Laboratories spin microplates briefly to bring droplets or cells to the floor of the wells. They need a two-place swinging-bucket microplate rotor for a small benchtop centrifuge, which one person can fit and remove without tools. Samples may be infectious, so each place must close against aerosols, come off without tools and stand sterilising. Gloved fingers must put plates in and take them out level.

It is a premium product: cost matters, but after safety. The maker machines, bends sheet, assembles and balances, and buys castings, forgings, mouldings, rubber, springs, heat treatment, coatings and fasteners.

The centrifuge's drive head is fixed. Heights are from its seating plane:
- guide post for a 24 mm bore; seating cone 35° from the axis, 31 mm across at the plane
- two sprung pawls that catch outward above a ring edge at 26.3 mm, on faces 15° from horizontal, and need room 32 mm across up to 36 mm
- the pawls let go when a point comes down the axis to 21 mm
- two drive pins, 19 mm apart, needing 4.5 mm holes up to 42 mm

| Target | Value |
|---|---|
| Yearly volume | 1,500 |
| Load per place | two standard (SBS) plates, stack 30 mm, 200 g |
| Nest | 128.3–128.6 × 86.1–86.4 mm |
| Top speed | 4,400 rpm |
| Field in every well, both plates | at least 1,600 × g |
| Plates at speed | within 5° of upright |
| Chamber, clear | 320 mm across, 130 mm high |
| Mass without plates | up to 3.5 kg |
| Life | 50,000 runs |
| Cleaning | ethanol, autoclave at 121 °C |
| Force to release rotor, or open or close a place | up to 40 N |
| Safety and sealing | IEC 61010-2-020 |

**Design reasoning**

**What 4,400 rpm does to a plate carrier**

At 4,400 rpm the angular speed is 461 rad/s. I allow 0.9 kg for a closed bucket with two full plates, its centre of mass 86.5 mm from the axis. It pulls with 0.9 × 0.0865 × 461² = 16.5 kN, or 8.3 kN on each of two pivots. That load, repeated 50,000 times, sizes the metal. The other hard limits are the 320 mm chamber and the fixed drive head.

**Which way the plates lie**

I lay the plates' long side along the pivot line, across the radius. The pins sit 71.5 mm from the axis, and the bucket's inner edge hangs 21 mm from it. Part way through its swing the bucket's lower corner reaches 144.5 mm, so the rotor sweeps 289 mm. With the long side along the radius and the same 21 mm, the pins move out to about 90 mm and the corner sweeps about 340 mm. That does not fit.

**An H-shaped yoke with fixed pins**

Two arms joined by one beam let each pair of opposite pins balance its pull along an arm. The beam is 31 mm wide at the hub. The latch's eye swings to 16.7 mm from the axis there, which leaves 1.2 mm.

The pins could belong to the bucket and drop into open slots in the arms. But the arm's tip is 27 mm high. A slot for a 12 mm pin leaves 7.5 mm below it to hold the outer lip, and 8.3 kN at 9.75 mm from the middle of that strip bends it at over 360 MPa, close to yield. So the pins are fixed in closed bores and the buckets carry the open pockets. Those open downward, away from the loaded side, so a bucket lifts straight off.

The yoke is milled from 7075 plate in the overaged T7351 temper, balanced and anodised. At 1,500 a year forging dies are hard to justify. The pins' press fit leaves about 200 MPa of standing tension across the plate's thickness. T6 is prone to stress corrosion under that, in a part that gets washed. T7351 cures it at some loss of yield: I count on 390 MPa and aim for a third, 130 MPa.

Just inboard of the pins the arm is 26.9 × 22 mm, and the pin's pull gives about 69 MPa there. A tip 23.6 mm high and 20.2 mm wide would carry about 185 MPa across the pin's bore. So the tip is 27 mm high and 23.5 mm wide. The pull acts 15.2 mm from the middle of what the bore leaves: 8,300 / 339 mm² + 8,300 × 15.2 / 1,340 mm³ = 119 MPa. An R2 blend leads into the thicker tip, whose top is level with the bucket's crown and so takes no room from under the tab. That leaves out the bore's notch and the press fit's 200 MPa, which take the seats past a third of yield locally. Their fatigue life has to be worked out, and the tip or the fit changed if it falls short of 50,000 runs, before the spin test proves them.

**Pins that cannot rock**

Each pin is 17-4PH stainless, turned, hardened and ground. Its 11.545 mm shank is pressed into a 16 mm long, 11.5 mm bore, and an R2 blend leads into the 12 mm journal. The load acts 4.1 mm from the arm: 8,300 × 4.1 / 151 mm³ = 225 MPa in bending at the root. A washer and an M6 screw behind it keep the pin from walking out.

**A bucket that swings all the way**

A wide, shallow bucket resists the last degrees of swing, because the mass at its edges works against the mass below its pins. So the floor is 7.5 mm thick, to keep the centre of mass low. With greased pins I estimate 86 to 88°; dry pins will stop short. Each pocket has a ring groove for grease.

The bucket is milled from 7075-T6. A die casting is cheaper per piece, but its pores would start fatigue cracks. The pocket bears on 6.3 mm of journal: 8,300 / (12 × 6.3) = 110 MPa.

Fingers cannot get beside a plate in a nest this close. A bent tray of 0.8 mm 5052 aluminium therefore lifts the stack level, by two upright handles with finger slots above the bucket's deck.

**Closing the bucket with one hand**

Separate clips on the long sides would need a finger between bucket and beam, where there is 5.5 mm. I use a bail pivoted on the lid instead, worked from a tab at the end. It turns a hook under a ledge on each long side. The ledge's centre lies 4.5 mm below the pivot, so over the last 32° the hook's flat face draws the lid down by 4.5 × (1/cos 32° − 1) = 0.8 mm. That squeezes the 3.7 mm silicone gasket by 22%. A low ridge on the lid clicks past the bail's cross bar.

The lid is moulded in amber polyetherimide (PEI), so the user sees the plates and it stands the autoclave. The bail is 30% glass-filled polypropylene, springy enough to go over the lid's bosses. Both are needed 3,000 times a year, which carries moulds with side cores. The gasket is compression moulded as a closed loop.

**Holding on to the drive head**

The pawls need a chamber 32 mm across above a 24 mm guide bore. In one piece that would be an undercut with a narrower opening at each end. I split it: a 303 stainless hub holds the chamber and the drive pins' recesses, and a locking sleeve in hardened 420 closes it from below. The sleeve's cone, bore and ramp are ground in one holding.

The user carries the rotor by a spool-shaped 303 handle. Its spigot centres yoke and hub, and four M3 × 22 screws clamp all three. A button in the handle drives a 420 plunger 12 mm down between the pawls' teeth. The spring, 1.2 mm wire on a 12.8 mm mean diameter with five active coils, gives 1.73 N/mm: 9.5 N at rest and 30 N pressed.

The handle, hub, sleeve, plunger and button are all round, so they are turned from bar; the hub and handle then get milled flats.

**Bought parts**

Screws are stainless catalogue sizes, set with thread locker that bears 150 °C. The spring is coiled to order.

**Order of assembly**

1. Screw the sleeve to the hub.
2. Press the pins into the yoke; add washers and screws.
3. Lay the yoke on the hub.
4. Pass the plunger up through the handle; add spring, button and set screw.
5. Push the handle's spigot through yoke and hub, tighten the four screws, and balance the rotor at the hub.
6. Grease the pins and hang two buckets matched to 0.2 g.
7. Put in trays, fit gaskets and bails to the lids, and close.

**Check against the brief**

| Target | Verdict |
|---|---|
| Two plates, 30 mm stack | Met: 33.3 mm from the tray to the lid's lowest fins |
| Nest | Met: 128.4 × 86.2 mm |
| 1,600 × g in every well | Met with greased pins: even with the bucket 4° short of level, the floors of the upper plate's nearest wells, about 80 mm out, get about 1,730 × g |
| Within 5° | To be tested: 2 to 4° estimated, only with greased pins |
| Chamber | Met: 289 mm swept, 118 mm high |
| 3.5 kg | Met: 3.11 kg |
| 200 g at 4,400 rpm, 50,000 runs | Not yet: the metal round the buckets' pockets must be thickened and the life of the yoke's seats worked out first, then the rotor tested by spinning |
| Ethanol, autoclave at 121 °C | To be tested, with the buckets empty and unlatched: the loosest press fit, 0.022 mm, keeps about 0.007 mm |
| Release, 40 N | To be tested: the spring takes 30 N and the pawls add to it |
| Open and close, 40 N | To be tested: 20 N and 14 N estimated, but a stiffer cross bar could take opening past 40 N |
| IEC 61010-2-020 | To be tested |
| Volume | Suits the processes chosen; not costed |

The weak spots. The first could let a bucket fly off at speed, so it must be cured; the others stay open too:
- **Bucket pockets.** They pass a third of yield locally, so the metal round them must be thickened until it stays below that under the pull alone, before the spin test decides. How much has to be worked out, since a heavier bucket pulls harder, also on the arms' tips, which have 9% in hand even without notch and press fit, and metal added above the pockets takes from the room under the tab.
- **Bails on the same side.** They leave an estimated 670 g·mm of unbalance. G6.3 allows about 43 g·mm for the whole 3.11 kg. Turning one lid half round cancels it, so yoke, buckets and lids need marks that show which way round each bucket and lid goes.
- **The click.** It rests on about 0.45 mm of overlap, so the ridge must be matched to the first bails. Creep of the cross bar is untested; if the click fades, the ridge must grow.
- **The tab.** It leaves about 7 mm for a gloved fingertip. Users have to try it, and the tab must rise if they can't get under it.

Still open, because the model that follows doesn't have it yet:
- Thicker metal round the buckets' pockets: holds up release.
- One lid turned half round, and the marks for it: holds up release.

design.py (build123d, millimetres) builds the pieces and their assembly, and ends with product, the parts list, where each made piece names the folder of its shop programs. Its other words: bodies: what moves as one, the first standing still; joins: how the copies of a body hold; joints: a tree, each at 0 in the pose drawn; after: joints that move first; holds_by: the pair that keeps a setting, or hand, or load; lifts_off: kept on by its weight, or free to be pulled out; stops: copies that meet at the end of a range; springs: their two ends; order: each copy with the way it comes from, and how far; show: about six seconds of the product at work; comes_out: pulls right out; prop: only held or worked on; part_of: the larger machine; yearly: how many are made in a year; spec: the ratings, loads, sizes and flows of such a product; turn: leaves its place by turning.

FILE: design.py
"""Two-place microplate swinging bucket rotor with sealed buckets and a push-button hub."""
from math import cos, hypot, radians, sin, sqrt, tan

from build123d import *


# Yoke; its origin is on the rotor's axis, level with the pins
PIN_Z, PIN_Y = 62, 71.5
YOKE_T, YOKE_X, YOKE_Y = 22, 117, 81.5
ARM_X, TIP_X, ROOT_R, TIP_R = 82, 102, 12, 1
BEAM_Y, BEAM_X, WAIST_Y, WAIST_X, BLEND_R = 15.5, 33.5, 12.5, 51, 20
PAD_Y, PAD_H, PAD_R = 60.5, 2.5, 2  # the arms' tips are thicker round the pins, up to the level of the buckets' crowns
RECESS_D, RECESS_X = 15, 98
SEAT_PLAY, FIT = 0.3, 0.02
QUARTERS = [(1, 1), (-1, 1), (-1, -1), (1, -1)]
HANDLE_BOLTS = [(sx * 12, sy * 11.5) for sx, sy in QUARTERS]
PITCH = {3: 0.5, 4: 0.7, 6: 1}
M3_CLEAR, M4_CLEAR, M4_SINK_D, M4_SINK = 3.4, 4.5, 7.5, 4.5

# Pivot pin; its origin is at the arm's inner face, and its journal runs greased
PIN_D, PIN_L, PIN_EDGE = 12, 7.5, 0.3
SEAT_D, SEAT_EDGE, PRESS = 11.5, 0.2, 0.045  # pressed in H7/x6 through the whole arm, so that it can neither rock nor turn
SHANK_D, SHANK_L = SEAT_D + PRESS, RECESS_X - ARM_X
NECK_R, SHANK_LEAD, PIN_TAP = 2, 0.6, 8  # the root is solid, and blends into the journal without a shoulder
NECK_L = sqrt(NECK_R ** 2 - (NECK_R - (PIN_D - SHANK_D) / 2) ** 2)
WASHER_D, WASHER_T, WASHER_HOLE = 14, 1.5, 6.4  # clamped to the pin's end, it only keeps the pin from walking out

# Locking sleeve; the bore takes the centrifuge's own drive head
FOOT_D, FOOT_H, RING_D, RING_H = 55, 2, 53, 8
GUIDE_D, MOUTH_D, CONE_ANGLE, RAMP_ANGLE = 24, 31, 35, 15
SLEEVE_D, SLEEVE_H, RAMP_D = 32, 27, 29
SLEEVE_PCD = 42
SLEEVE_BOLTS = [(SLEEVE_PCD / 2 * cos(radians(a)), SLEEVE_PCD / 2 * sin(radians(a))) for a in range(45, 360, 90)]
CONE_H = (MOUTH_D - GUIDE_D) / 2 / tan(radians(CONE_ANGLE))
RAMP_H = (RAMP_D - GUIDE_D) / 2 * tan(radians(RAMP_ANGLE))

# Hub; its origin is at its lower face
HUB_D, HUB_TOP_D, HUB_H, TAPER_FROM, TAPER_TO = 51.5, 41, 48, 15, 31
HUB_SINK = RING_H + HUB_H - PIN_Z + YOKE_T / 2
HUB_TAP = 6.5  # the handle's screws pass through the beam and clamp it to the hub
FLAT = [(14, HUB_H + 11), (17.7, 32), (20.5, 23.5), (31.5, 6)]  # (y, z): room for the swinging buckets
FLAT_R = 10
CHAMBER_H, SLEEVE_TAP = 28, 8  # room for the drive head's pawls
DRIVE_D, DRIVE_Y, DRIVE_DEPTH = 4.5, 9.5, 6  # recesses for the drive head's two pins

# Handle; its origin is under its lower flange
BASE_D, BASE_T, NECK_D, GRIP_D, GRIP_T, HANDLE_H, KEY_HOLE = 45, 3, 26.5, 40.5, 4, 34, 3.5
HANDLE_Z = PIN_Z + YOKE_T / 2 - BASE_T
SPIGOT_D, SPIGOT_L = 12, 25  # centres yoke and hub
WELL_D, WELL_Z, SPRING_SEAT_D, SPRING_SEAT_Z, ROD_D = 24, 16, 15, 4, 8
EDGE = 0.5

# Button, plunger and spring
BUTTON_D, BUTTON_H, STROKE = 23.8, 20, 12
BUTTON_Z = HANDLE_Z + WELL_Z + STROKE
RING_Z, RING_W, RING_DEPTH = 15, 1.6, 0.6
ROD_DEPTH, ROD_PLAY, NOTCH_D, NOTCH_W = 18, 0.05, 6.4, 3.2
COLLAR_D, COLLAR_H, POINT_D, POINT_H = 11, 4, 2, 8
PLUNGER_Z = HANDLE_Z - SPIGOT_L
ROD_L = BUTTON_Z + ROD_DEPTH - PLUNGER_Z
NOTCH_Z = BUTTON_Z + RING_Z - PLUNGER_Z
WIRE, SPRING_D, COILS, SPRING_FREE = 1.2, 14, 5, 29.5
SPRING_L = WELL_Z + STROKE - SPRING_SEAT_Z

# Bucket; it shares its origin, midway between its pins, with tray, gasket, lid and bail
DECK_Z, BAND_Z, FLOOR_Z = 8.5, 0.5, -29.5
BOTTOM_Z, BILGE = -37, 9  # a thick floor keeps the mass low, so that on greased pins it swings to within 5 degrees of level
BAND_X, BAND_Y, CORNER_X, CORNER_Y = 81.3, 50.5, 64, 30.5
WALL_X, WALL_Y = 69, 49.5
LUG_Y, LUG_R, LUG_ANGLE, LUG_FOOT_Z = 20, 6.5, 30, -31
CROWN_X, CROWN_Y, CROWN_Z, CROWN_R, CROWN_LEAD = 71.2, 13.5, 13.5, 2, 4
POCKET_W, POCKET_X, FUNNEL_Z, FUNNEL_Y = PIN_D + 0.1, ARM_X - PIN_L - 0.15, -8, 14  # the pins' ends centre the bucket
GREASE_W, GREASE_R = 4, 1.5  # a ring groove holds grease and rounds the pocket's loaded corner
NEST_L, NEST_W, NEST_LEAD = 128.4, 86.2, 0.5  # SBS nest
FLOOR_R, NEST_R = 1.5, 0.5  # the floor is coved for wiping, less where the walls guide the plate
RELIEF_R, RELIEF_OUT = 4.2, 0.8
BAY_L, BAY_W = 131.6, 60  # for the tray's handles
SIDE_BAY_L, SIDE_BAY_W, SIDE_BAY_Y = 40, 9, 44.6  # for the tray's side tabs; they run on past the nest's corners and relieve them
PIVOT_Z, SWEEP_R, HOOK_R, LEDGE_R = 20.5, 19, 14.5, 10
LEDGE_Y, GROOVE_Y, LEDGE_LEAD = 48.4, 46.2, 0.5
LEDGE_Z = PIVOT_Z - HOOK_R + LEDGE_R  # below the pivot, so that the ledge draws the hook down
LUG_Z = LUG_FOOT_Z + (BAND_X - WALL_X) / tan(radians(LUG_ANGLE))

# Lift-out tray
TRAY_T, TRAY_L, TRAY_W, TRAY_R = 0.8, 127.4, 85.2, 3
EAR_X, EAR_W, EAR_Z, EAR_SLOT_W, EAR_SLOT_H, EAR_SLOT_Z = 64.7, 50, 21, 26, 9, 13
FENCE_X, FENCE_Y, FENCE_L, FENCE_H = 45, 43.55, 28, 7  # four side tabs; their bends and the handles' centre the SBS plate

# Gasket, and the track that it follows round the lid
TRACK_X, TRACK_Y, TRACK_R, JOG_Y, JOG_FROM, JOG_TO = 68.6, 46.3, 7, 44.3, 17.5, 22
GASKET_H, BACK_W, BACK_H = 3.7, 2.4, 1.5  # 50 Shore A, drawn free: the shut lid presses it down by 0.8 mm
LIP_ROOT, LIP_TIP, LIP_OUT = 1.1, 0.3, 0.1  # the lip leans outward, so that it always folds away from the nest
BARB_W, BARB_DOWN = 3, 0.6  # a barb on each side grips the channel
CHANNEL_W, CHANNEL_H = 2.6, 2.8

# Lid
LID_Z, RIM_H, RIM_OUT = DECK_Z + 0.1, 4, 2.3
LID_X, LID_Y, LID_R, LID_T, LID_DRAFT = 68.5, 43.5, 6, 2.2, 1.5
ROOF_Z, ROOF_R, ROOF_EDGE = 31, 330, 3
SKIRT_L, SKIRT_H, SKIRT_LAND, SKIRT_PLAY = 42, 2.6, 1.4, 0.2
FIN_H, FIN_Y, FIN_ANGLE = 4, 40.2, 38  # the gussets end in fins that lead in a lid set 2.5 mm aside
BOSS_D, BOSS_Y, BOSS_T, RIB_T, GUSSET_T, GUSSET_L = 9.8, 48, 1.5, 1.6, 1.8, 16
KEY_W, KEY_H, KEY_Y, KEY_ANGLE = 3, 0.8, 46.5, 70  # a key on each boss lets the bail on and off at this one angle only
DIMPLE_D, DIMPLE_H, GATE_D = 12, 0.5, 5
MARK_D, MARK_X, MARK_Y = 6, (-59, -13, 13, 59), 35.5
BEAD_R, BEAD_L, BEAD_CATCH, BEAD_Z = 1.5, 3, 0.3, 21.7  # a low ridge, which bears along a line and wears no groove in the bail
STOP_L, STOP_W, STOP_AT, STOP_Y = 6, 2.6, 9, 45.8

# Bail
BAIL_X, BAIL_Y, BAIL_R, BAIL_T, DRAFT = 68.9, 43.65, 6.4, 3.5, 1
BAIL_Z = LID_Z + RIM_H
ARM_UP, ARM_DOWN, ARM_SLOPE, BAIL_OPEN = 4.5, 4.5, 5, 105
EYE_D, EYE_R, EYE_TOP_Y, CUP_D, KEY_PLAY = BOSS_D + 0.2, 7.4, 47.2, 11.8, 0.15
HEEL_L, HEEL_H = 11.5, 0.8
HOOK_Y, FINGER_IN, FINGER_Y, FINGER_L, FINGER_W, THROAT_Z = 46.8, 48.8, 50.5, 18, 6, 10.5
SPUR_L, SPUR_W, THROAT_L, HOOK_DRAFT = 11.8, 5, 40, 0.15
TAB_X, TAB_Z, TAB_ROOT_Z, TAB_T, TAB_ROOT_W, TAB_TIP_W = 78, 23, 20.5, 2.2, 25, 17
TAB_PLAN = [(BAIL_X - 1, -TAB_ROOT_W / 2), (TAB_X, -TAB_TIP_W / 2), (TAB_X, TAB_TIP_W / 2), (BAIL_X - 1, TAB_ROOT_W / 2)]

# Microplate: SBS plate, wells 96
PLATE_L, PLATE_W, PLATE_H, PLATE_FLANGE, PLATE_STEP, WELL_PITCH = 127.76, 85.48, 14.35, 2.41, 2, 9

# Half sections (r, z) of the turned pieces
PIN_JOURNAL = [(PIN_D / 2 - PIN_EDGE, -PIN_L), (PIN_D / 2, PIN_EDGE - PIN_L), (PIN_D / 2, -NECK_L)]
PIN_SHANK = [(SHANK_D / 2, 0), (SHANK_D / 2, SHANK_L - SHANK_LEAD), (SHANK_D / 2 - SHANK_LEAD * tan(radians(20)), SHANK_L)]
SLEEVE_OUT = [(FOOT_D / 2 - EDGE, 0), (FOOT_D / 2, EDGE), (FOOT_D / 2, FOOT_H), (RING_D / 2, FOOT_H), (RING_D / 2, RING_H - EDGE),
              (RING_D / 2 - EDGE, RING_H), ((SLEEVE_D - FIT) / 2, RING_H), ((SLEEVE_D - FIT) / 2, SLEEVE_H - EDGE), ((SLEEVE_D - FIT) / 2 - EDGE, SLEEVE_H)]
SLEEVE_IN = [(RAMP_D / 2, SLEEVE_H), (GUIDE_D / 2, SLEEVE_H - RAMP_H), (GUIDE_D / 2, CONE_H), (MOUTH_D / 2, 0)]
HUB_OUT = [(HUB_D / 2 - EDGE, 0), (HUB_D / 2, EDGE), (HUB_D / 2, TAPER_FROM), (HUB_TOP_D / 2, TAPER_TO), (HUB_TOP_D / 2, HUB_H)]
HUB_IN = [(SPIGOT_D / 2 + EDGE, HUB_H), (SPIGOT_D / 2, HUB_H - EDGE), (SPIGOT_D / 2, CHAMBER_H), (SLEEVE_D / 2, CHAMBER_H), (SLEEVE_D / 2, EDGE), (SLEEVE_D / 2 + EDGE, 0)]
HANDLE_OUT = [((SPIGOT_D - FIT) / 2 - EDGE, -SPIGOT_L), ((SPIGOT_D - FIT) / 2, EDGE - SPIGOT_L), ((SPIGOT_D - FIT) / 2, 0), (BASE_D / 2, 0),
              (BASE_D / 2, BASE_T), (NECK_D / 2, BASE_T), (NECK_D / 2, HANDLE_H - GRIP_T), (GRIP_D / 2 - EDGE, HANDLE_H - GRIP_T),
              (GRIP_D / 2, HANDLE_H - GRIP_T + EDGE), (GRIP_D / 2, HANDLE_H - EDGE), (GRIP_D / 2 - EDGE, HANDLE_H)]
HANDLE_IN = [(WELL_D / 2 + EDGE, HANDLE_H), (WELL_D / 2, HANDLE_H - EDGE), (WELL_D / 2, WELL_Z), (SPRING_SEAT_D / 2, WELL_Z),
             (SPRING_SEAT_D / 2, SPRING_SEAT_Z), (ROD_D / 2, SPRING_SEAT_Z), (ROD_D / 2, -SPIGOT_L)]
BUTTON_OUT = [(BUTTON_D / 2 - EDGE, 0), (BUTTON_D / 2, EDGE), (BUTTON_D / 2, BUTTON_H - EDGE), (BUTTON_D / 2 - EDGE, BUTTON_H)]
PLUNGER_OUT = [(POINT_D / 2, -COLLAR_H - POINT_H), (COLLAR_D / 2, -COLLAR_H), (COLLAR_D / 2, 0), ((ROD_D - ROD_PLAY) / 2, 0),
               ((ROD_D - ROD_PLAY) / 2, ROD_L - EDGE), ((ROD_D - ROD_PLAY) / 2 - EDGE, ROD_L)]

UP = (Align.CENTER, Align.CENTER, Align.MIN)
DOWN = (Align.CENTER, Align.CENTER, Align.MAX)


def all_round(quarter):
    """The points of a quarter (x, y > 0, anticlockwise) and of its three mirror images."""
    half = quarter + [(-x, y) for x, y in reversed(quarter)]
    return half + [(-x, -y) for x, y in half]


def corners(sketch, x, y):
    """The vertices of a sketch at (+-x, +-y)."""
    return sketch.vertices().filter_by(lambda v: hypot(abs(v.X) - x, abs(v.Y) - y) < 0.01)


def turned(outside, inside=None):
    """A body of revolution about Z; solid to the axis unless it has an inside."""
    with BuildPart() as body:
        with BuildSketch(Plane.XZ):
            Polygon(*outside, *(inside or [(0, outside[-1][1]), (0, outside[0][1])]), align=None)
        revolve(axis=Axis.Z)
    return body.part


def yoke_outline():
    with BuildSketch() as plan:
        with BuildLine():
            edge = [(TIP_X, YOKE_Y), (ARM_X, YOKE_Y), (ARM_X, WAIST_Y), (WAIST_X, WAIST_Y), (BEAM_X, BEAM_Y)]
            Polyline(*edge, *[(-x, y) for x, y in reversed(edge)])
            mirror(about=Plane.XZ)
            for side in (1, -1):
                ThreePointArc((side * TIP_X, -YOKE_Y), (side * YOKE_X, 0), (side * TIP_X, YOKE_Y))
        make_face()
        fillet(corners(plan, ARM_X, WAIST_Y), ROOT_R)
        fillet(corners(plan, WAIST_X, WAIST_Y), BLEND_R)
        fillet(corners(plan, ARM_X, YOKE_Y) + corners(plan, TIP_X, YOKE_Y), TIP_R)
    return plan.sketch


def make_yoke():
    with BuildPart() as yoke:
        extrude(yoke_outline(), amount=YOKE_T / 2 + PAD_H, both=True)
        for side in (1, -1):
            with BuildPart(mode=Mode.SUBTRACT) as gap:
                with Locations((0, 0, side * (YOKE_T / 2 + PAD_H))):
                    Box(3 * YOKE_X, 2 * PAD_Y, 2 * PAD_H)
                fillet(gap.edges().filter_by(Axis.X), PAD_R)
        with Locations((0, 0, YOKE_T / 2 - BASE_T)):
            Cylinder((BASE_D + SEAT_PLAY) / 2, BASE_T, align=UP, mode=Mode.SUBTRACT)
            CounterSinkHole(SPIGOT_D / 2, SPIGOT_D / 2 + EDGE, counter_sink_angle=90)
        with Locations((0, 0, -YOKE_T / 2)):
            Cylinder((HUB_TOP_D + SEAT_PLAY) / 2, HUB_SINK, align=UP, mode=Mode.SUBTRACT)
        with Locations(*HANDLE_BOLTS):
            Hole(M3_CLEAR / 2)
        for side in (1, -1):
            with Locations(*[Plane((side * RECESS_X, y, 0), z_dir=(side, 0, 0)) for y in (PIN_Y, -PIN_Y)]):
                Cylinder(RECESS_D / 2, YOKE_X - RECESS_X, align=UP, mode=Mode.SUBTRACT)
                add(turned([(SEAT_D / 2 + SEAT_EDGE, -SHANK_L), (SEAT_D / 2, SEAT_EDGE - SHANK_L), (SEAT_D / 2, 0)]), mode=Mode.SUBTRACT)
    return yoke.part


def tap_drill_depth(d, depth):
    """To the point of the drill for a blind thread."""
    return depth + 3 * PITCH[d] + (d - PITCH[d]) / 2 / tan(radians(70))


def tapped(d, depth):
    """A blind tapped hole, down from z = 0: the thread at its major diameter, then the tap drill's run-on and point."""
    core = (d - PITCH[d]) / 2
    return turned([(d / 2, 0), (d / 2, -depth), (core, -depth), (core, -depth - 3 * PITCH[d])], [(0, -tap_drill_depth(d, depth)), (0, 0)])


def make_pivot_pin():
    with BuildPart() as pin:
        with BuildSketch(Plane.XZ):
            with BuildLine():
                Polyline(*PIN_SHANK, (0, SHANK_L), (0, -PIN_L), *PIN_JOURNAL)
                RadiusArc(PIN_JOURNAL[-1], PIN_SHANK[0], NECK_R)
            make_face()
        revolve(axis=Axis.Z)
        with Locations((0, 0, SHANK_L)):
            add(tapped(6, PIN_TAP), mode=Mode.SUBTRACT)
    return pin.part


def make_pin_washer():
    with BuildPart() as washer:
        Cylinder(WASHER_D / 2, WASHER_T, align=UP)
        Hole(WASHER_HOLE / 2)
    return washer.part


def make_locking_sleeve():
    with BuildPart() as sleeve:
        add(turned(SLEEVE_OUT, SLEEVE_IN))
        with Locations(*SLEEVE_BOLTS):
            Cylinder(M4_CLEAR / 2, RING_H, align=UP, mode=Mode.SUBTRACT)
            Cylinder(M4_SINK_D / 2, M4_SINK, align=UP, mode=Mode.SUBTRACT)
    return sleeve.part


def flat_section():
    """What the mill takes off one side of the hub, as (y, z)."""
    with BuildSketch() as section:
        Polygon(*FLAT, (HUB_TOP_D, FLAT[-1][1]), (HUB_TOP_D, FLAT[0][1]), align=None)
        fillet(corners(section, *FLAT[1]) + corners(section, *FLAT[2]), FLAT_R)
    return section.sketch


def make_hub():
    with BuildPart() as hub:
        add(turned(HUB_OUT, HUB_IN))
        for side in (1, -1):
            extrude(Plane(x_dir=(0, side, 0), z_dir=(side, 0, 0), origin=(0, 0, 0)) * flat_section(), amount=HUB_D, both=True, mode=Mode.SUBTRACT)
        with Locations((0, 0, HUB_H)), Locations(*HANDLE_BOLTS):
            add(tapped(3, HUB_TAP), mode=Mode.SUBTRACT)
        with Locations(*SLEEVE_BOLTS):
            add(tapped(4, SLEEVE_TAP), rotation=(180, 0, 0), mode=Mode.SUBTRACT)
        with Locations((0, DRIVE_Y, CHAMBER_H), (0, -DRIVE_Y, CHAMBER_H)):
            Cylinder(DRIVE_D / 2, DRIVE_DEPTH, align=UP, mode=Mode.SUBTRACT)
            Cone(DRIVE_D / 2 + EDGE, DRIVE_D / 2, EDGE, align=UP, mode=Mode.SUBTRACT)
    return hub.part


def make_handle():
    with BuildPart() as handle:
        add(turned(HANDLE_OUT, HANDLE_IN))
        with GridLocations(0, 2 * BEAM_Y + BASE_D, 1, 2):
            Box(BASE_D, BASE_D, BASE_T, align=UP, mode=Mode.SUBTRACT)
        with Locations(*HANDLE_BOLTS):
            Cylinder(M3_CLEAR / 2, BASE_T, align=UP, mode=Mode.SUBTRACT)
            with Locations((0, 0, HANDLE_H)):
                Cylinder(KEY_HOLE / 2, GRIP_T, align=DOWN, mode=Mode.SUBTRACT)
    return handle.part


def make_button():
    with BuildPart() as button:
        add(turned(BUTTON_OUT))
        with BuildSketch(Plane.XZ), Locations((BUTTON_D / 2, RING_Z)):
            Rectangle(2 * RING_DEPTH, RING_W)
        revolve(axis=Axis.Z, mode=Mode.SUBTRACT)
        Cylinder(ROD_D / 2, ROD_DEPTH, align=UP, mode=Mode.SUBTRACT)
        with Locations(Plane((0, 0, RING_Z), z_dir=(0, 1, 0))):
            Cylinder(3 / 2, BUTTON_D, align=UP, mode=Mode.SUBTRACT)  # M3
    return button.part


def make_plunger():
    with BuildPart() as plunger:
        add(turned(PLUNGER_OUT))
        with BuildSketch(Plane.XZ), Locations((ROD_D / 2, NOTCH_Z)):
            Rectangle(ROD_D - NOTCH_D, NOTCH_W)
        revolve(axis=Axis.Z, mode=Mode.SUBTRACT)
    return plunger.part


def make_button_spring():
    with BuildPart() as spring:
        Cylinder(SPRING_D / 2, SPRING_L, align=UP)
        Hole(SPRING_D / 2 - WIRE)
    return spring.part


def corner_x(y):
    """Where the slanted corner of the bucket crosses y."""
    return CORNER_X + (BAND_Y - y) * (BAND_X - CORNER_X) / (BAND_Y - CORNER_Y)


def band_outline():
    with BuildSketch() as plan:
        Polygon(*all_round([(BAND_X, CORNER_Y), (CORNER_X, BAND_Y)]), align=None)
    return plan.sketch


def tub_outline():
    wall_end = BAND_Y - (WALL_X - CORNER_X) * (BAND_Y - CORNER_Y) / (BAND_X - CORNER_X)
    with BuildSketch() as plan:
        Polygon(*all_round([(BAND_X, LUG_Y), (WALL_X, LUG_Y), (WALL_X, wall_end), (corner_x(WALL_Y), WALL_Y)]), align=None)
        fillet(corners(plan, WALL_X, LUG_Y), LUG_R)
    return plan.sketch


def nest_outline():
    with BuildSketch() as plan:
        RectangleRounded(NEST_L, NEST_W, RELIEF_R)
        RectangleRounded(BAY_L, BAY_W, RELIEF_R)
        with GridLocations(NEST_L + 2 * RELIEF_OUT - SIDE_BAY_L, 2 * SIDE_BAY_Y - SIDE_BAY_W, 2, 2):
            RectangleRounded(SIDE_BAY_L, SIDE_BAY_W, RELIEF_R)
        fillet(plan.vertices().filter_by(lambda v: min(abs(abs(v.X) - NEST_L / 2), abs(abs(v.Y) - NEST_W / 2)) < 0.01), 2 * FLOOR_R)
    return plan.sketch


def seat_outline():
    """The tray's seat on the floor, just clear of the walls that guide the plate."""
    with BuildSketch() as plan:
        RectangleRounded(NEST_L - 0.1, NEST_W - 0.1, RELIEF_R)
    return plan.sketch


def pocket_outline():
    """The pocket that hangs on a pin, open downward through a funnel, as (y, z)."""
    side = [(POCKET_W / 2, 0), (POCKET_W / 2, FUNNEL_Z), (FUNNEL_Y, LUG_FOOT_Z)]
    with BuildSketch() as section:
        Polygon(*[(-y, z) for y, z in side], *reversed(side), align=None)
        Circle(POCKET_W / 2)
    return section.sketch


def make_bucket():
    lean = tan(radians(LUG_ANGLE))
    with BuildPart() as bucket:
        # tub, coved into the band above it
        extrude(Plane.XY.offset(BOTTOM_Z) * tub_outline(), amount=BAND_Z - BOTTOM_Z)
        with Locations((0, 0, BAND_Z)):
            Box(3 * BAND_X, 3 * BAND_Y, DECK_Z - BAND_Z, align=UP)
        fillet(bucket.faces().filter_by(Plane.XY).sort_by(Axis.Z)[1].inner_wires()[0].edges(), CROWN_R)
        extrude(Plane.XY.offset(BOTTOM_Z) * band_outline(), amount=DECK_Z - BOTTOM_Z, mode=Mode.INTERSECT)
        # a tapering lug at each end, and bevelled bilges
        with BuildSketch(Plane.XZ):
            Polygon((WALL_X, BOTTOM_Z), (BAND_X, BOTTOM_Z), (BAND_X, LUG_Z), (WALL_X, LUG_FOOT_Z), align=None)
            mirror(about=Plane.YZ)
        extrude(amount=BAND_Y, both=True, mode=Mode.SUBTRACT)
        with BuildSketch(Plane.YZ):
            Polygon((WALL_Y - BILGE, BOTTOM_Z), (WALL_Y, BOTTOM_Z), (WALL_Y, BOTTOM_Z + BILGE), align=None)
            mirror(about=Plane.YZ)
        extrude(amount=BAND_X, both=True, mode=Mode.SUBTRACT)
        # crowns over the pins; their inner faces lead the lid in
        with BuildSketch(Plane.YZ) as crown:
            side = [(CROWN_Y + 2 * CROWN_R, BAND_Z), (CROWN_Y + 2 * CROWN_R, DECK_Z), (CROWN_Y, DECK_Z), (CROWN_Y, CROWN_Z)]
            Polygon(*side, *[(-y, z) for y, z in reversed(side)], align=None)
            fillet(corners(crown, CROWN_Y, DECK_Z) + corners(crown, CROWN_Y, CROWN_Z), CROWN_R)
        extrude(amount=BAND_X, both=True)
        with BuildSketch(Plane.XZ):
            side = [(CROWN_X, DECK_Z), (CROWN_X, CROWN_Z - CROWN_LEAD), (CROWN_X + CROWN_LEAD * lean, CROWN_Z)]
            Polygon(*side, *[(-x, z) for x, z in reversed(side)], align=None)
        extrude(amount=BAND_Y, both=True, mode=Mode.SUBTRACT)
        # nest for the plates
        extrude(Plane.XY.offset(FLOOR_Z) * nest_outline(), amount=DECK_Z - FLOOR_Z, mode=Mode.SUBTRACT)
        deck = bucket.faces().filter_by(Plane.XY).filter_by_position(Axis.Z, DECK_Z - 0.1, DECK_Z + 0.1).sort_by(SortBy.AREA)[-1]
        chamfer(deck.inner_wires()[0].edges(), NEST_LEAD)
        fillet(bucket.faces().filter_by(Plane.XY).filter_by_position(Axis.Z, FLOOR_Z - 0.1, FLOOR_Z + 0.1).edges(), FLOOR_R)
        with BuildPart(mode=Mode.SUBTRACT) as seat:
            extrude(Plane.XY.offset(FLOOR_Z) * seat_outline(), amount=2 * FLOOR_R)
            fillet(seat.faces().sort_by(Axis.Z)[0].edges(), NEST_R)
        for side in (1, -1):
            # pocket for the pin
            extrude(Plane((side * POCKET_X, 0, 0), (0, side, 0), (side, 0, 0)) * pocket_outline(), amount=BAND_X - POCKET_X, mode=Mode.SUBTRACT)
            with BuildSketch(), Locations((side * (POCKET_X - GREASE_R + GREASE_W / 2), (POCKET_W - GREASE_W) / 2)):
                RectangleRounded(GREASE_W, GREASE_W, GREASE_R)
            revolve(axis=Axis.X, mode=Mode.SUBTRACT)
            # groove for the hook, under its ledge
            with BuildSketch(Plane.XZ.offset(side * LEDGE_Y)), Locations((0, PIVOT_Z)):
                Circle(SWEEP_R)
            extrude(amount=side * (BAND_Y - LEDGE_Y), mode=Mode.SUBTRACT)
            with BuildSketch(Plane.XZ.offset(side * GROOVE_Y)):
                with Locations((0, PIVOT_Z)):
                    Circle(SWEEP_R)
                with Locations((0, LEDGE_Z)):
                    Circle(LEDGE_R, mode=Mode.SUBTRACT)
            extrude(amount=side * (LEDGE_Y - GROOVE_Y), mode=Mode.SUBTRACT)
        ledges = bucket.edges().filter_by(lambda e: hypot(e.center().X, abs(e.center().Y) - LEDGE_Y, e.center().Z - DECK_Z) < 0.01)
        chamfer(ledges, LEDGE_LEAD)
    return bucket.part


def bent_strip(inside, top, width):
    """A strip of the tray's sheet along x, with both ends bent up."""
    with BuildPart() as strip:
        with BuildSketch(Plane.XZ) as section:
            with Locations((0, FLOOR_Z)):
                Rectangle(2 * (inside + TRAY_T), top - FLOOR_Z, align=(Align.CENTER, Align.MIN))
            with Locations((0, FLOOR_Z + TRAY_T)):
                Rectangle(2 * inside, top - FLOOR_Z, align=(Align.CENTER, Align.MIN), mode=Mode.SUBTRACT)
            fillet(corners(section, inside + TRAY_T, -FLOOR_Z), 2 * TRAY_T)
            fillet(corners(section, inside, -FLOOR_Z - TRAY_T), TRAY_T)
        extrude(amount=width / 2, both=True)
        fillet(strip.edges().filter_by(Axis.X).group_by(Axis.Z)[-1], TRAY_R)
    return strip.part


def make_tray():
    with BuildPart() as tray:
        add(bent_strip(EAR_X, EAR_Z, EAR_W))
        with GridLocations(2 * FENCE_X, 0, 2, 1):
            add(bent_strip(FENCE_Y, FLOOR_Z + FENCE_H, FENCE_L), rotation=(0, 0, 90))
        with BuildSketch(Plane.XY.offset(FLOOR_Z)):
            RectangleRounded(TRAY_L, TRAY_W, TRAY_R)
        extrude(amount=TRAY_T)
        with BuildSketch(Plane.YZ), Locations((0, EAR_SLOT_Z)):
            SlotOverall(EAR_SLOT_W, EAR_SLOT_H)
        extrude(amount=2 * EAR_X, both=True, mode=Mode.SUBTRACT)
    return tray.part


def track(out):
    """The gasket's line, moved outward by out. It steps in at the middle of each long side to pass the hook."""
    with BuildSketch() as plan:
        Polygon(*all_round([(TRACK_X, TRACK_Y), (JOG_TO, TRACK_Y), (JOG_FROM, JOG_Y)]), align=None)
        fillet(corners(plan, TRACK_X, TRACK_Y), TRACK_R)
        fillet(corners(plan, JOG_TO, TRACK_Y) + corners(plan, JOG_FROM, JOG_Y), TRACK_R / 2)
        if out:
            offset(amount=out)
    return plan.sketch


def make_gasket():
    side = [(BACK_W / 2, -BACK_H), (BARB_W / 2, -BARB_DOWN), (BACK_W / 2, 0)]
    lip = [(LIP_OUT, -GASKET_H), (LIP_OUT + LIP_TIP, LIP_TIP - GASKET_H), (LIP_ROOT - BACK_W / 2, -BACK_H)]
    with BuildPart() as gasket:
        with BuildSketch(Plane.XZ), Locations((TRACK_X, LID_Z + CHANNEL_H)):
            Polygon(*side, *[(-x, z) for x, z in reversed(side)], *lip, align=None)
        sweep(path=track(0).wire())
    return gasket.part


def dome(inset):
    """The lid's drafted walls and arched roof as a solid, inset from the outside."""
    with BuildPart() as body:
        with BuildSketch(Plane.XY.offset(LID_Z)):
            RectangleRounded(2 * (LID_X - inset), 2 * (LID_Y - inset), LID_R - inset)
        extrude(amount=ROOF_Z, taper=LID_DRAFT)
        with BuildSketch(Plane.XZ), Locations((0, ROOF_Z - ROOF_R)):
            Circle(ROOF_R - inset)
        extrude(amount=2 * LID_Y, both=True, mode=Mode.INTERSECT)
        fillet(body.faces().sort_by(Axis.Z)[-1].edges(), ROOF_EDGE - inset)
    return body.part


def ceiling(x):
    return ROOF_Z - ROOF_R + sqrt((ROOF_R - LID_T) ** 2 - x ** 2)


def arm_top(along, above, turn=0):
    """(x, z) of a point along and above the top edge of the bail's arm, with the bail raised by turn."""
    a = radians(turn - ARM_SLOPE)
    return along * cos(a) - (ARM_UP + above) * sin(a), PIVOT_Z + along * sin(a) + (ARM_UP + above) * cos(a)


def make_lid():
    wall_y, skirt_y = LID_Y - LID_T, NEST_W / 2 - SKIRT_PLAY
    with BuildPart() as lid:
        add(dome(0))
        extrude(Plane.XY.offset(LID_Z) * track(RIM_OUT), amount=RIM_H, taper=DRAFT)
        # hollow, keyed bosses for the bail, and the lugs that stop it when open
        for side in (1, -1):
            root = Plane.XZ.offset(side * (wall_y + 0.5))
            with BuildSketch(root), Locations((0, PIVOT_Z)):
                Circle(BOSS_D / 2)
            extrude(amount=side * (BOSS_Y - wall_y - 0.5), taper=DRAFT)
            with BuildSketch(Plane.XZ.offset(side * BOSS_Y)), Locations((0, PIVOT_Z)):
                Circle(BOSS_D / 2 - BOSS_T)
                Rectangle(RIB_T, BOSS_D, mode=Mode.SUBTRACT)
            extrude(amount=-side * (BOSS_Y - LID_Y), taper=DRAFT, mode=Mode.SUBTRACT)
            with BuildSketch(Plane.XZ.offset(side * KEY_Y)), Locations((0, PIVOT_Z + BOSS_D / 2)):
                Rectangle(KEY_W, 2 * KEY_H)
                with Locations((0, -BOSS_D / 2)):
                    Circle(BOSS_D / 2 + KEY_H, mode=Mode.INTERSECT)
            extrude(amount=side * (BOSS_Y - KEY_Y))
            with BuildSketch(root), Locations(arm_top(STOP_AT, HEEL_H + STOP_L / 2, BAIL_OPEN)):
                Rectangle(STOP_W, STOP_L, rotation=BAIL_OPEN - ARM_SLOPE)
            extrude(amount=side * (STOP_Y - wall_y - 0.5), taper=DRAFT / 2)
        # bead over which the closing bail clicks
        with Locations((BAIL_X + BEAD_CATCH - BEAD_R, 0, BEAD_Z)):
            Cylinder(BEAD_R, BEAD_L, rotation=(90, 0, 0))
        add(dome(LID_T), mode=Mode.SUBTRACT)
        with BuildSketch(Plane.XY.offset(LID_Z)):
            add(track(CHANNEL_W / 2))
            add(track(-CHANNEL_W / 2), mode=Mode.SUBTRACT)
        extrude(amount=CHANNEL_H, taper=DRAFT, mode=Mode.SUBTRACT)
        # the rim is cored out along its long sides, but for the skirts that drop into the nest
        with BuildSketch(Plane.XY.offset(LID_Z)), GridLocations(LID_X - LID_R + JOG_TO, 0, 2, 1):
            RectangleRounded(LID_X - LID_R - JOG_TO, 2 * (TRACK_Y - RIM_OUT), 1)
        extrude(amount=RIM_H - LID_T, taper=DRAFT, mode=Mode.SUBTRACT)
        with BuildSketch(Plane.XY.offset(LID_Z)):
            Rectangle(SKIRT_L, 2 * skirt_y)
            Rectangle(SKIRT_L, 2 * wall_y, mode=Mode.SUBTRACT)
        extrude(amount=-SKIRT_H, taper=DRAFT)
        # gussets behind the bosses run down into the fins, which share their lead-in with the skirts
        top, tip = ROOF_Z - LID_T + EDGE, LID_Z - FIN_H
        with BuildPart():
            with BuildSketch(Plane.XY.offset(top)):
                Rectangle(GUSSET_T, 2 * wall_y + LID_T)
            extrude(amount=tip - top, taper=DRAFT / 2)
            with BuildSketch(Plane.YZ):
                edge = [(FIN_Y, tip), (FIN_Y - (PIVOT_Z - tip) * tan(radians(DRAFT)), PIVOT_Z), (wall_y - GUSSET_L, ROOF_Z)]
                Polygon(*edge, *[(-y, z) for y, z in reversed(edge)], align=None)
            extrude(amount=GUSSET_T, both=True, mode=Mode.SUBTRACT)
        with BuildSketch(Plane.YZ):
            Polygon((skirt_y - (FIN_H - SKIRT_LAND) * tan(radians(FIN_ANGLE)), tip), (skirt_y, tip), (skirt_y, LID_Z - SKIRT_LAND), align=None)
            mirror(about=Plane.YZ)
        extrude(amount=SKIRT_L, both=True, mode=Mode.SUBTRACT)
        # ejector pads, gate dimple
        with Locations(*[(x, y, ceiling(abs(x) + MARK_D / 2) - 0.1) for x in MARK_X for y in (MARK_Y, -MARK_Y)]):
            Cylinder(MARK_D / 2, LID_T, align=UP)
        with Locations((0, 0, ROOF_Z - DIMPLE_H)):
            Cylinder(DIMPLE_D / 2, DIMPLE_H, align=UP, mode=Mode.SUBTRACT)
            Cylinder(GATE_D / 2, DIMPLE_H, align=UP)
    return lid.part


def bail_room(out):
    """The drafted room inside the bail, grown by out."""
    with BuildPart() as room:
        with BuildSketch(Plane.XY.offset(BAIL_Z)):
            RectangleRounded(2 * (BAIL_X + out), 2 * (BAIL_Y + out), BAIL_R + out)
        extrude(amount=ROOF_Z - BAIL_Z, taper=DRAFT)
    return room.part


def throat():
    """The drafted notch across the front finger that leaves the hook below it."""
    with BuildPart() as notch:
        with BuildSketch(Plane.YZ.offset(-THROAT_L)):
            with Locations((-FINGER_IN, PIVOT_Z - HOOK_R)):
                Rectangle(FINGER_IN - BAIL_Y, THROAT_Z - PIVOT_Z + HOOK_R, align=Align.MIN)
            offset(amount=THROAT_L * tan(radians(DRAFT / 2)), kind=Kind.INTERSECTION)
        extrude(amount=THROAT_L + EYE_R, taper=DRAFT / 2)
    return notch.part


def eye_bore():
    """The front eye's bore with its keyway, and the cup in which the boss's key runs."""
    with BuildPart() as bore:
        with BuildSketch(Plane.XZ.offset(BAIL_Y - 1)), Locations((0, PIVOT_Z)):
            Rectangle(KEY_W + 2 * KEY_PLAY, CUP_D, rotation=-KEY_ANGLE, align=(Align.CENTER, Align.MIN))
            Circle(EYE_D / 2 + KEY_H, mode=Mode.INTERSECT)
            Circle(EYE_D / 2)
        extrude(amount=2 * BAIL_T, taper=-DRAFT / 2)
        with BuildSketch(Plane.XZ.offset(KEY_Y - KEY_PLAY)), Locations((0, PIVOT_Z)):
            Circle(CUP_D / 2)
        extrude(amount=2 * BAIL_T, taper=-DRAFT / 2)
    return bore.part


def make_bail():
    with BuildPart() as bail:
        # U frame, with a heel on each arm that meets the lid's lug
        add(bail_room(BAIL_T))
        with BuildSketch(Plane.XZ):
            heel = [arm_top(HEEL_L + HEEL_H, 0), arm_top(HEEL_L, HEEL_H), arm_top(0, HEEL_H)]
            Polygon((0, PIVOT_Z - ARM_DOWN), (BAIL_X - BAIL_R, BAIL_Z), (TAB_X, BAIL_Z), arm_top(TAB_X, 0), *heel, align=None)
        extrude(amount=FINGER_Y, both=True, mode=Mode.INTERSECT)
        # eyes, each with a finger and a spur
        with BuildPart() as eye:
            with BuildSketch(Plane.XZ.offset(HOOK_Y)), Locations((0, PIVOT_Z)):
                Circle(EYE_R)
                Polygon((-FINGER_W / 2, -FINGER_L), (FINGER_W / 2, -FINGER_L), (EYE_R - 0.3, -2), (0.3 - EYE_R, -2), align=None)
                Polygon((1 - EYE_R, SPUR_W / 2), (-SPUR_L, 0.4), (-SPUR_L, -0.4), (1 - EYE_R, -SPUR_W / 2), align=None)
            extrude(amount=FINGER_Y - HOOK_Y, taper=DRAFT)
            with BuildSketch(Plane.YZ):
                # the face leans in to clear the beam as the bucket swings
                Polygon((-FINGER_Y, BAIL_Z), (-EYE_TOP_Y, PIVOT_Z + EYE_R), (-FINGER_Y, PIVOT_Z + EYE_R), align=None)
                tip = PIVOT_Z - FINGER_L
                Polygon((-HOOK_Y, PIVOT_Z - ARM_DOWN), (-HOOK_Y - HOOK_DRAFT, tip), (-HOOK_Y, tip), align=None)
            extrude(amount=SPUR_L, both=True, mode=Mode.SUBTRACT)
            with BuildSketch(Plane.XZ.offset(HOOK_Y + HOOK_DRAFT)), Locations((0, PIVOT_Z)):
                Circle(EYE_R - HOOK_DRAFT)
            extrude(amount=LID_Y - LID_T - HOOK_Y)
            add(throat(), mode=Mode.SUBTRACT)
        add(mirror(eye.part, Plane.XZ, mode=Mode.PRIVATE))
        add([eye_bore(), eye_bore().mirror(Plane.XZ)], mode=Mode.SUBTRACT)
        # thumb tab with grip ribs; it rises toward its tip, so that a fingertip finds its underside
        with BuildPart():
            with BuildSketch(Plane.XZ):
                root = BAIL_X + BAIL_T
                Polygon((BAIL_X - 1, BAIL_Z), (root + 0.1, BAIL_Z), (root + 0.5, TAB_ROOT_Z - TAB_T), (TAB_X, TAB_Z - TAB_T),
                        (TAB_X, TAB_Z), (BAIL_X, TAB_ROOT_Z), (BAIL_X - 1, TAB_ROOT_Z), align=None)
            extrude(amount=TAB_ROOT_W, both=True)
            with BuildSketch(Plane.XY.offset(BAIL_Z)):
                Polygon(*TAB_PLAN, align=None)
            extrude(amount=TAB_Z, mode=Mode.INTERSECT)
            face = Plane(((BAIL_X + TAB_X) / 2, 0, (TAB_ROOT_Z + TAB_Z) / 2), x_dir=(0, 1, 0), z_dir=(TAB_ROOT_Z - TAB_Z, 0, TAB_X - BAIL_X))
            with Locations(face), GridLocations(0, 2, 1, 3):
                Box(TAB_TIP_W - 3, 1, 0.6)
        add(bail_room(0), mode=Mode.SUBTRACT)
    return bail.part


def make_microplate():
    with BuildPart() as plate:
        with BuildSketch():
            RectangleRounded(PLATE_L, PLATE_W, 3.2)
        extrude(amount=PLATE_FLANGE)
        with BuildSketch():
            RectangleRounded(PLATE_L - 2 * PLATE_STEP, PLATE_W - 2 * PLATE_STEP, 1.5)
        extrude(amount=PLATE_H)
        Box(PLATE_L - 3 * PLATE_STEP, PLATE_W - 3 * PLATE_STEP, 2, align=UP, mode=Mode.SUBTRACT)
        with Locations((0, 0, PLATE_H)), GridLocations(WELL_PITCH, WELL_PITCH, 12, 8):
            Cylinder(3.5, 11, align=DOWN, mode=Mode.SUBTRACT)
    return plate.part


def make_cap_screw(d, length, head_d, head_h, key):
    with BuildPart() as screw:
        Cylinder(head_d / 2, head_h, align=UP)
        chamfer(screw.edges().sort_by(Axis.Z)[-1], d / 10)
        Cylinder(d / 2, length, align=DOWN)
        with BuildSketch(Plane.XY.offset(head_h)):
            RegularPolygon(key / 2, 6, major_radius=False)
        extrude(amount=-0.55 * head_h, mode=Mode.SUBTRACT)
    return screw.part


def make_pin_screw():
    with BuildPart() as screw:
        add(turned([(3, -10), (3, 0), (5.25, 0), (5.25, 0.5), (4.75, 1.3), (2.5, 3.3)]))
        with BuildSketch(Plane.XY.offset(3.3)):
            RegularPolygon(2, 6, major_radius=False)
        extrude(amount=-2.1, mode=Mode.SUBTRACT)
    return screw.part


def make_set_screw():
    with BuildPart() as screw:
        Cylinder(1.5, 8, align=DOWN)
        with BuildSketch():
            RegularPolygon(0.75, 6, major_radius=False)
        extrude(amount=-2, mode=Mode.SUBTRACT)
    return screw.part

if __name__ == "__main__":
    pin, washer, bucket, tray, plate = make_pivot_pin(), make_pin_washer(), make_bucket(), make_tray(), make_microplate()
    gasket, lid, bail = make_gasket(), make_lid(), make_bail()
    pin_screw, handle_screw, sleeve_screw = make_cap_screw(6, 8, 10, 4, 4), make_cap_screw(3, 22, 5.5, 3, 2.5), make_cap_screw(4, 10, 7, 4, 3)
    arms = [Location((sx * ARM_X, sy * PIN_Y, PIN_Z), (0, sx * 90, 0)) for sy in (-1, 1) for sx in (-1, 1)]
    places = [Location((0, y, PIN_Z)) for y in (-PIN_Y, PIN_Y)]
    assembly = Compound(children=[
        Location((0, 0, PIN_Z)) * make_yoke(),  # Yoke-1
        *[arm * pin for arm in arms],  # Pivot pin
        *[arm * Pos(Z=SHANK_L) * washer for arm in arms],  # Pin washer
        *[arm * Pos(Z=SHANK_L + WASHER_T) * pin_screw for arm in arms],  # Pin screw
        Location((0, 0, RING_H)) * make_hub(),  # Hub-1
        Location((0, 0, 0)) * make_locking_sleeve(),  # Locking sleeve-1
        *[Location((x, y, M4_SINK), (180, 0, 0)) * sleeve_screw for x, y in SLEEVE_BOLTS],  # Sleeve screw
        Location((0, 0, HANDLE_Z)) * make_handle(),  # Handle-1
        *[Location((x, y, HANDLE_Z + BASE_T)) * handle_screw for x, y in HANDLE_BOLTS],  # Handle screw
        Location((0, 0, PLUNGER_Z)) * make_plunger(),  # Plunger-1
        Location((0, 0, HANDLE_Z + SPRING_SEAT_Z)) * make_button_spring(),  # Button spring-1
        Location((0, 0, BUTTON_Z)) * make_button(),  # Button-1
        Location((0, NOTCH_D / 2 + 8, BUTTON_Z + RING_Z), (-90, 0, 0)) * make_set_screw(),  # Set screw-1
        *[place * bucket for place in places],  # Bucket
        *[place * tray for place in places],  # Tray
        *[place * Pos(Z=FLOOR_Z + TRAY_T) * plate for place in places],  # Microplate
        *[place * gasket for place in places],  # Gasket
        *[place * lid for place in places],  # Lid
        *[place * bail for place in places],  # Bail
    ])

SIDES = [(1, "front", -1), (2, "rear", 1)]
BUCKET_LIFT, LID_LIFT, TRAY_LIFT, PLATE_LIFT = 50, 110, 45, 50
PIN_LOAD = 8300  # N: half of a 0.9 kg bucket with two full plates, 86.5 mm from the axis at 4400 rpm
TAB_AT = [(BAIL_X + TAB_X) / 2, -PIN_Y, PIN_Z + (TAB_ROOT_Z + TAB_Z) / 2]
product = {
    "name": "Microplate swinging bucket rotor",
    "yearly": 1500,
    "part_of": "benchtop centrifuge",
    "pieces": {
        "Yoke": {"folder": "yoke", "material": "aluminium 7075-T7351", "finish": "#17171a anodised"},
        "Pivot pin": {"folder": "pivot_pin", "material": "stainless steel 17-4PH", "finish": "stainless steel"},
        "Pin washer": {"folder": "pin_washer", "material": "stainless steel 303", "finish": "stainless steel"},
        "Hub": {"folder": "hub", "material": "stainless steel 303", "finish": "stainless steel"},
        "Locking sleeve": {"folder": "locking_sleeve", "material": "stainless steel 420", "finish": "stainless steel"},
        "Handle": {"folder": "handle", "material": "stainless steel 303", "finish": "stainless steel"},
        "Plunger": {"folder": "plunger", "material": "stainless steel 420", "finish": "stainless steel"},
        "Button spring": {"folder": "button_spring", "material": "stainless steel 304", "finish": "stainless steel"},
        "Button": {"folder": "button", "material": "aluminium 6061-T6", "finish": "#2a7a45 anodised"},
        "Bucket": {"folder": "bucket", "material": "aluminium 7075-T6", "finish": "#17171a anodised"},
        "Tray": {"folder": "tray", "material": "aluminium 5052-H32", "finish": "#17171a anodised"},
        "Gasket": {"folder": "gasket", "material": "silicone", "finish": "#e0b040 rubber"},
        "Lid": {"folder": "lid", "material": "PEI", "finish": "#e0ac00 clear"},
        "Bail": {"folder": "bail", "material": "PP-GF30", "finish": "#e8281e plastic"},
        "Microplate": {"bought": "96-well microplate, SBS", "material": "PS medical", "finish": "translucent #a8a89c plastic", "grams": 55, "prop": True},
        "Pin screw": {"bought": "DIN 7984 M6x8 low-head socket cap screw", "material": "stainless steel 304", "finish": "stainless steel",
                      "threads": [{"male": True, "d": 6, "pitch": PITCH[6], "from": [0, 0, 0], "to": [0, 0, -8]}]},
        "Handle screw": {"bought": "ISO4762 M3x22", "finish": "stainless steel"},
        "Sleeve screw": {"bought": "ISO4762 M4x10", "finish": "stainless steel"},
        "Set screw": {"bought": "ISO4026 M3x8", "finish": "stainless steel"},
    },
    "bodies": {
        "rotor": ["Yoke-1"],
        "button": ["Button-1", "Plunger-1", "Set screw-1"],
        **{f"{side} {body}": [f"{piece}-{n}" for piece in pieces] for n, side, _ in SIDES
           for body, pieces in {"bucket": ["Bucket"], "tray": ["Tray"], "plate": ["Microplate"], "lid": ["Lid", "Gasket"], "bail": ["Bail"]}.items()},
    },
    # every screw is also set with thread locker that bears 150 C
    "joins": [[f"{piece}-{n}", f"Lid-{n}", how] for n, _, _ in SIDES for piece, how in (("Gasket", "press"), ("Bail", "snap"))]
             + [[f"Pivot pin-{k}", "Yoke-1", "press"] for k in range(1, 5)],
    "joints": [
        {"name": "release", "type": "slide", "on": "rotor", "moves": "button", "at": [0, 0, BUTTON_Z], "axis": [0, 0, -1], "range": [0, STROKE]},
        *[joint for n, side, s in SIDES for joint in (
            {"name": f"{side} pins", "type": "turn-slide", "on": "rotor", "moves": f"{side} bucket", "at": [0, s * PIN_Y, PIN_Z], "axis": [0, 0, 1], "about": [s, 0, 0],
             "range": {"slide": [0, BUCKET_LIFT], "turn": [0, 90]}, "comes_out": True, "lifts_off": True, "holds_by": "load"},
            {"name": f"{side} latch", "type": "hinge", "on": f"{side} lid", "moves": f"{side} bail", "at": [0, s * PIN_Y, PIN_Z + PIVOT_Z], "axis": [0, -1, 0],
             "range": [0, BAIL_OPEN], "holds_by": [f"Bail-{n}", f"Lid-{n}"]},
            # the hand only lifts lid and tray; their weight seats them, and the bail's hooks hold the lid
            {"name": f"{side} lid lift", "type": "slide", "on": f"{side} bucket", "moves": f"{side} lid", "at": [0, s * PIN_Y, PIN_Z + LID_Z], "axis": [0, 0, 1],
             "range": [0, LID_LIFT], "comes_out": True, "holds_by": "hand", "after": {f"{side} latch": BAIL_OPEN}},
            {"name": f"{side} tray lift", "type": "slide", "on": f"{side} bucket", "moves": f"{side} tray", "at": [0, s * PIN_Y, PIN_Z + FLOOR_Z], "axis": [0, 0, 1],
             "range": [0, TRAY_LIFT], "comes_out": True, "holds_by": "hand", "after": {f"{side} latch": BAIL_OPEN, f"{side} lid lift": LID_LIFT}},
            {"name": f"{side} plate lift", "type": "slide", "on": f"{side} tray", "moves": f"{side} plate", "at": [0, s * PIN_Y, PIN_Z + FLOOR_Z], "axis": [0, 0, 1],
             "range": [0, PLATE_LIFT], "comes_out": True, "lifts_off": True, "after": {f"{side} latch": BAIL_OPEN, f"{side} lid lift": LID_LIFT, f"{side} tray lift": TRAY_LIFT}},
        )],
    ],
    "stops": [
        {"joint": "release", "at": 0, "between": ["Plunger-1", "Handle-1"]},
        {"joint": "release", "at": STROKE, "between": ["Button-1", "Handle-1"]},
        *[{"joint": f"{side} latch", "at": at, "between": [f"Bail-{n}", f"Lid-{n}"]} for n, side, _ in SIDES for at in (0, BAIL_OPEN)],
        *[{"joint": f"{side} plate lift", "at": 0, "between": [f"Microplate-{n}", f"Tray-{n}"]} for n, side, _ in SIDES],
    ],
    "springs": [{"copy": "Button spring-1", "from": ["rotor", [0, 0, HANDLE_Z + SPRING_SEAT_Z]], "to": ["button", [0, 0, BUTTON_Z]]}],
    "order": [
        {"put": ["Hub-1"]},
        {"put": ["Locking sleeve-1"], "from": [0, 0, -1], "travel": 25},
        {"put": [f"Sleeve screw-{k}" for k in range(1, 5)], "from": [0, 0, -1], "travel": 20},
        {"group": "yoke", "steps": [
            {"put": ["Yoke-1"]},
            *[step for s, pair in ((-1, (1, 3)), (1, (2, 4))) for step in (
                {"put": [f"Pivot pin-{k}" for k in pair], "from": [-s, 0, 0], "travel": 20},
                {"put": [f"Pin washer-{k}" for k in pair], "from": [s, 0, 0], "travel": 20},
                {"put": [f"Pin screw-{k}" for k in pair], "from": [s, 0, 0], "travel": 25})]]},
        # the yoke lies loose on the hub until the handle's spigot has centred it
        {"put": ["@yoke"], "from": [0, 0, 1], "travel": 15},
        {"group": "handle", "steps": [
            {"put": ["Handle-1"]},
            {"put": ["Plunger-1"], "from": [0, 0, -1], "travel": 75},
            {"put": ["Button spring-1"], "from": [0, 0, 1], "travel": 45},
            {"put": ["Button-1"], "from": [0, 0, 1], "travel": 25},
            {"put": ["Set screw-1"], "from": [0, 1, 0], "travel": 15}]},
        {"put": ["@handle"], "from": [0, 0, 1], "travel": 45},
        *[{"put": [f"Handle screw-{k}"], "path": [[0, 0, 23], [0, sy * 20, 0]]} for k, (_, sy) in enumerate(QUARTERS, 1)],
        # the rotor is now trimmed to G6.3 on its own cone, at the hub, and takes a pair of buckets matched to 0.2 g
        {"put": ["Bucket-1", "Bucket-2"], "from": [0, 0, 1], "travel": 90},
        {"put": ["Tray-1", "Tray-2"], "from": [0, 0, 1], "travel": 50},
        {"put": ["Microplate-1", "Microplate-2"], "from": [0, 0, 1], "travel": 50},
        *[step for n, side, s in SIDES for step in (
            {"group": f"{side} lid", "steps": [{"put": [f"Lid-{n}"]}, {"put": [f"Gasket-{n}"], "from": [0, 0, -1], "travel": 10}]},
            {"put": [f"@{side} lid"], "from": [0, 0, 1], "travel": 20},
            {"put": [f"Bail-{n}"], "turn": {"at": [0, s * PIN_Y, PIN_Z + PIVOT_Z], "axis": [0, -1, 0], "angle": KEY_ANGLE}, "from": [0, 0, 1], "travel": 30})],
    ],
    "show": [
        {"move": {"front latch": BAIL_OPEN}, "seconds": 0.7},
        {"move": {"front lid lift": 50}, "seconds": 0.6},
        {"move": {"front lid lift": 0}, "seconds": 0.6},
        {"move": {"front latch": 0}, "seconds": 0.7},
        {"move": {"front pins.turn": 90, "rear pins.turn": 90}, "seconds": 1.6},
        {"move": {"front pins.turn": 0, "rear pins.turn": 0}, "seconds": 1.4},
        {"move": {"release": STROKE}, "seconds": 0.4},
        {"move": {"release": 0}, "seconds": 0.4},
    ],
    "spec": {
        "rpm": 4400, "rcf": 2360,  # at the outer columns of wells, 109 mm from the axis; the middle ones get 2100
        "range_c": [-10, 121],  # it runs up to 40 C, and is autoclaved at 121 empty and unlatched
        "grams": 3110,
        "mates": [["Bucket-1", "SBS nest"], ["Microplate-1", "SBS plate"], ["Microplate-1", "wells 96"]],
        "loads": [{"on": f"Pivot pin-{k}", "newtons": PIN_LOAD, "way": [0, sy, 0], "at": [sx * (ARM_X - PIN_L / 2), sy * PIN_Y, PIN_Z]}
                  for k, (sx, sy) in enumerate(((-1, -1), (1, -1), (-1, 1), (1, 1)), 1)],
        "wetted": ["Bucket-1", "Tray-1", "Gasket-1", "Lid-1"], "meets": ["water", "ethanol", "autoclave"],
        "acts": [
            # the thumb holds the button down meanwhile
            {"act": "lift", "mate": "drive head", "grip": "Handle-1", "at": [0, 0, HANDLE_Z + HANDLE_H - GRIP_T], "by": ["weight"], "curve": [[0, 30], [35, 30]], "source": "worked"},
            {"act": "bucket hang", "joint": "front pins.slide", "from": BUCKET_LIFT, "to": 0, "grip": "Bucket-1", "at": [WAIST_X, -PIN_Y - BAND_Y, PIN_Z + (BAND_Z + DECK_Z) / 2], "hold": "Yoke-1",
             "by": [["Bucket-1", "Pivot pin-1"]], "curve": [[BUCKET_LIFT, -7.5], [0, -7.5]], "source": "worked"},
            {"act": "plate in nest", "joint": "front plate lift", "from": PLATE_LIFT, "to": 0, "grip": "Microplate-1", "at": [0, PLATE_STEP - PLATE_W / 2 - PIN_Y, PIN_Z + FLOOR_Z + PLATE_H - 3], "hold": "Tray-1",
             "by": [["Microplate-1", "Tray-1"]], "curve": [[PLATE_LIFT, -0.55], [0, -0.55]], "source": "worked"},
            {"act": "lower tray", "joint": "front tray lift", "from": TRAY_LIFT, "to": 0, "grip": "Tray-1", "at": [EAR_X, -PIN_Y, PIN_Z + EAR_SLOT_Z + EAR_SLOT_H / 2], "hold": "Bucket-1",
             "by": [["Tray-1", "Bucket-1"]], "curve": [[TRAY_LIFT, -0.9], [0, -0.9]], "source": "worked"},
            {"act": "set lid on", "joint": "front lid lift", "from": 30, "to": 0, "grip": "Lid-1", "at": [0, -PIN_Y, PIN_Z + ROOF_Z], "hold": "Bucket-1",
             "by": [["Lid-1", "Bucket-1"]], "curve": [[30, -0.7], [0, -0.7]], "source": "worked"},
            {"act": "lid latch close", "joint": "front latch", "from": BAIL_OPEN, "to": 0, "grip": "Bail-1", "at": TAB_AT, "hold": "Bucket-1",
             "by": [["Bail-1", "Lid-1"], ["Bail-1", "Bucket-1"], ["Gasket-1", "Bucket-1"]], "curve": [[BAIL_OPEN, 0], [36, 0.1], [25, 5], [7, 9], [1.5, 14], [0.5, 4], [0, 7]], "source": "worked"},
            {"act": "check swing", "joint": "front pins.turn", "from": 0, "to": 90, "grip": "Bucket-1", "at": [0, BILGE - PIN_Y - WALL_Y, PIN_Z + BOTTOM_Z], "hold": "Yoke-1",
             "by": [["Bucket-1", "Pivot pin-1"]], "curve": [[0, 0.1], [45, 1.6], [90, 2.2]], "source": "worked"},
            {"act": "lid latch open", "joint": "front latch", "from": 0, "to": BAIL_OPEN, "grip": "Bail-1", "at": TAB_AT, "hold": "Bucket-1",
             "by": [["Bail-1", "Lid-1"], ["Bail-1", "Bucket-1"], ["Gasket-1", "Bucket-1"]], "curve": [[0, 7], [0.6, 20], [7, 6], [25, 2], [36, 0.1], [BAIL_OPEN, 0]], "source": "worked"},
            {"act": "press release button", "joint": "release", "from": 0, "to": STROKE, "grip": "Button-1", "at": [0, 0, BUTTON_Z + BUTTON_H], "hold": "Handle-1",
             "by": ["Button spring-1"], "curve": [[0, 9.5], [STROKE, 30]], "source": "worked"},
        ],
    },
}
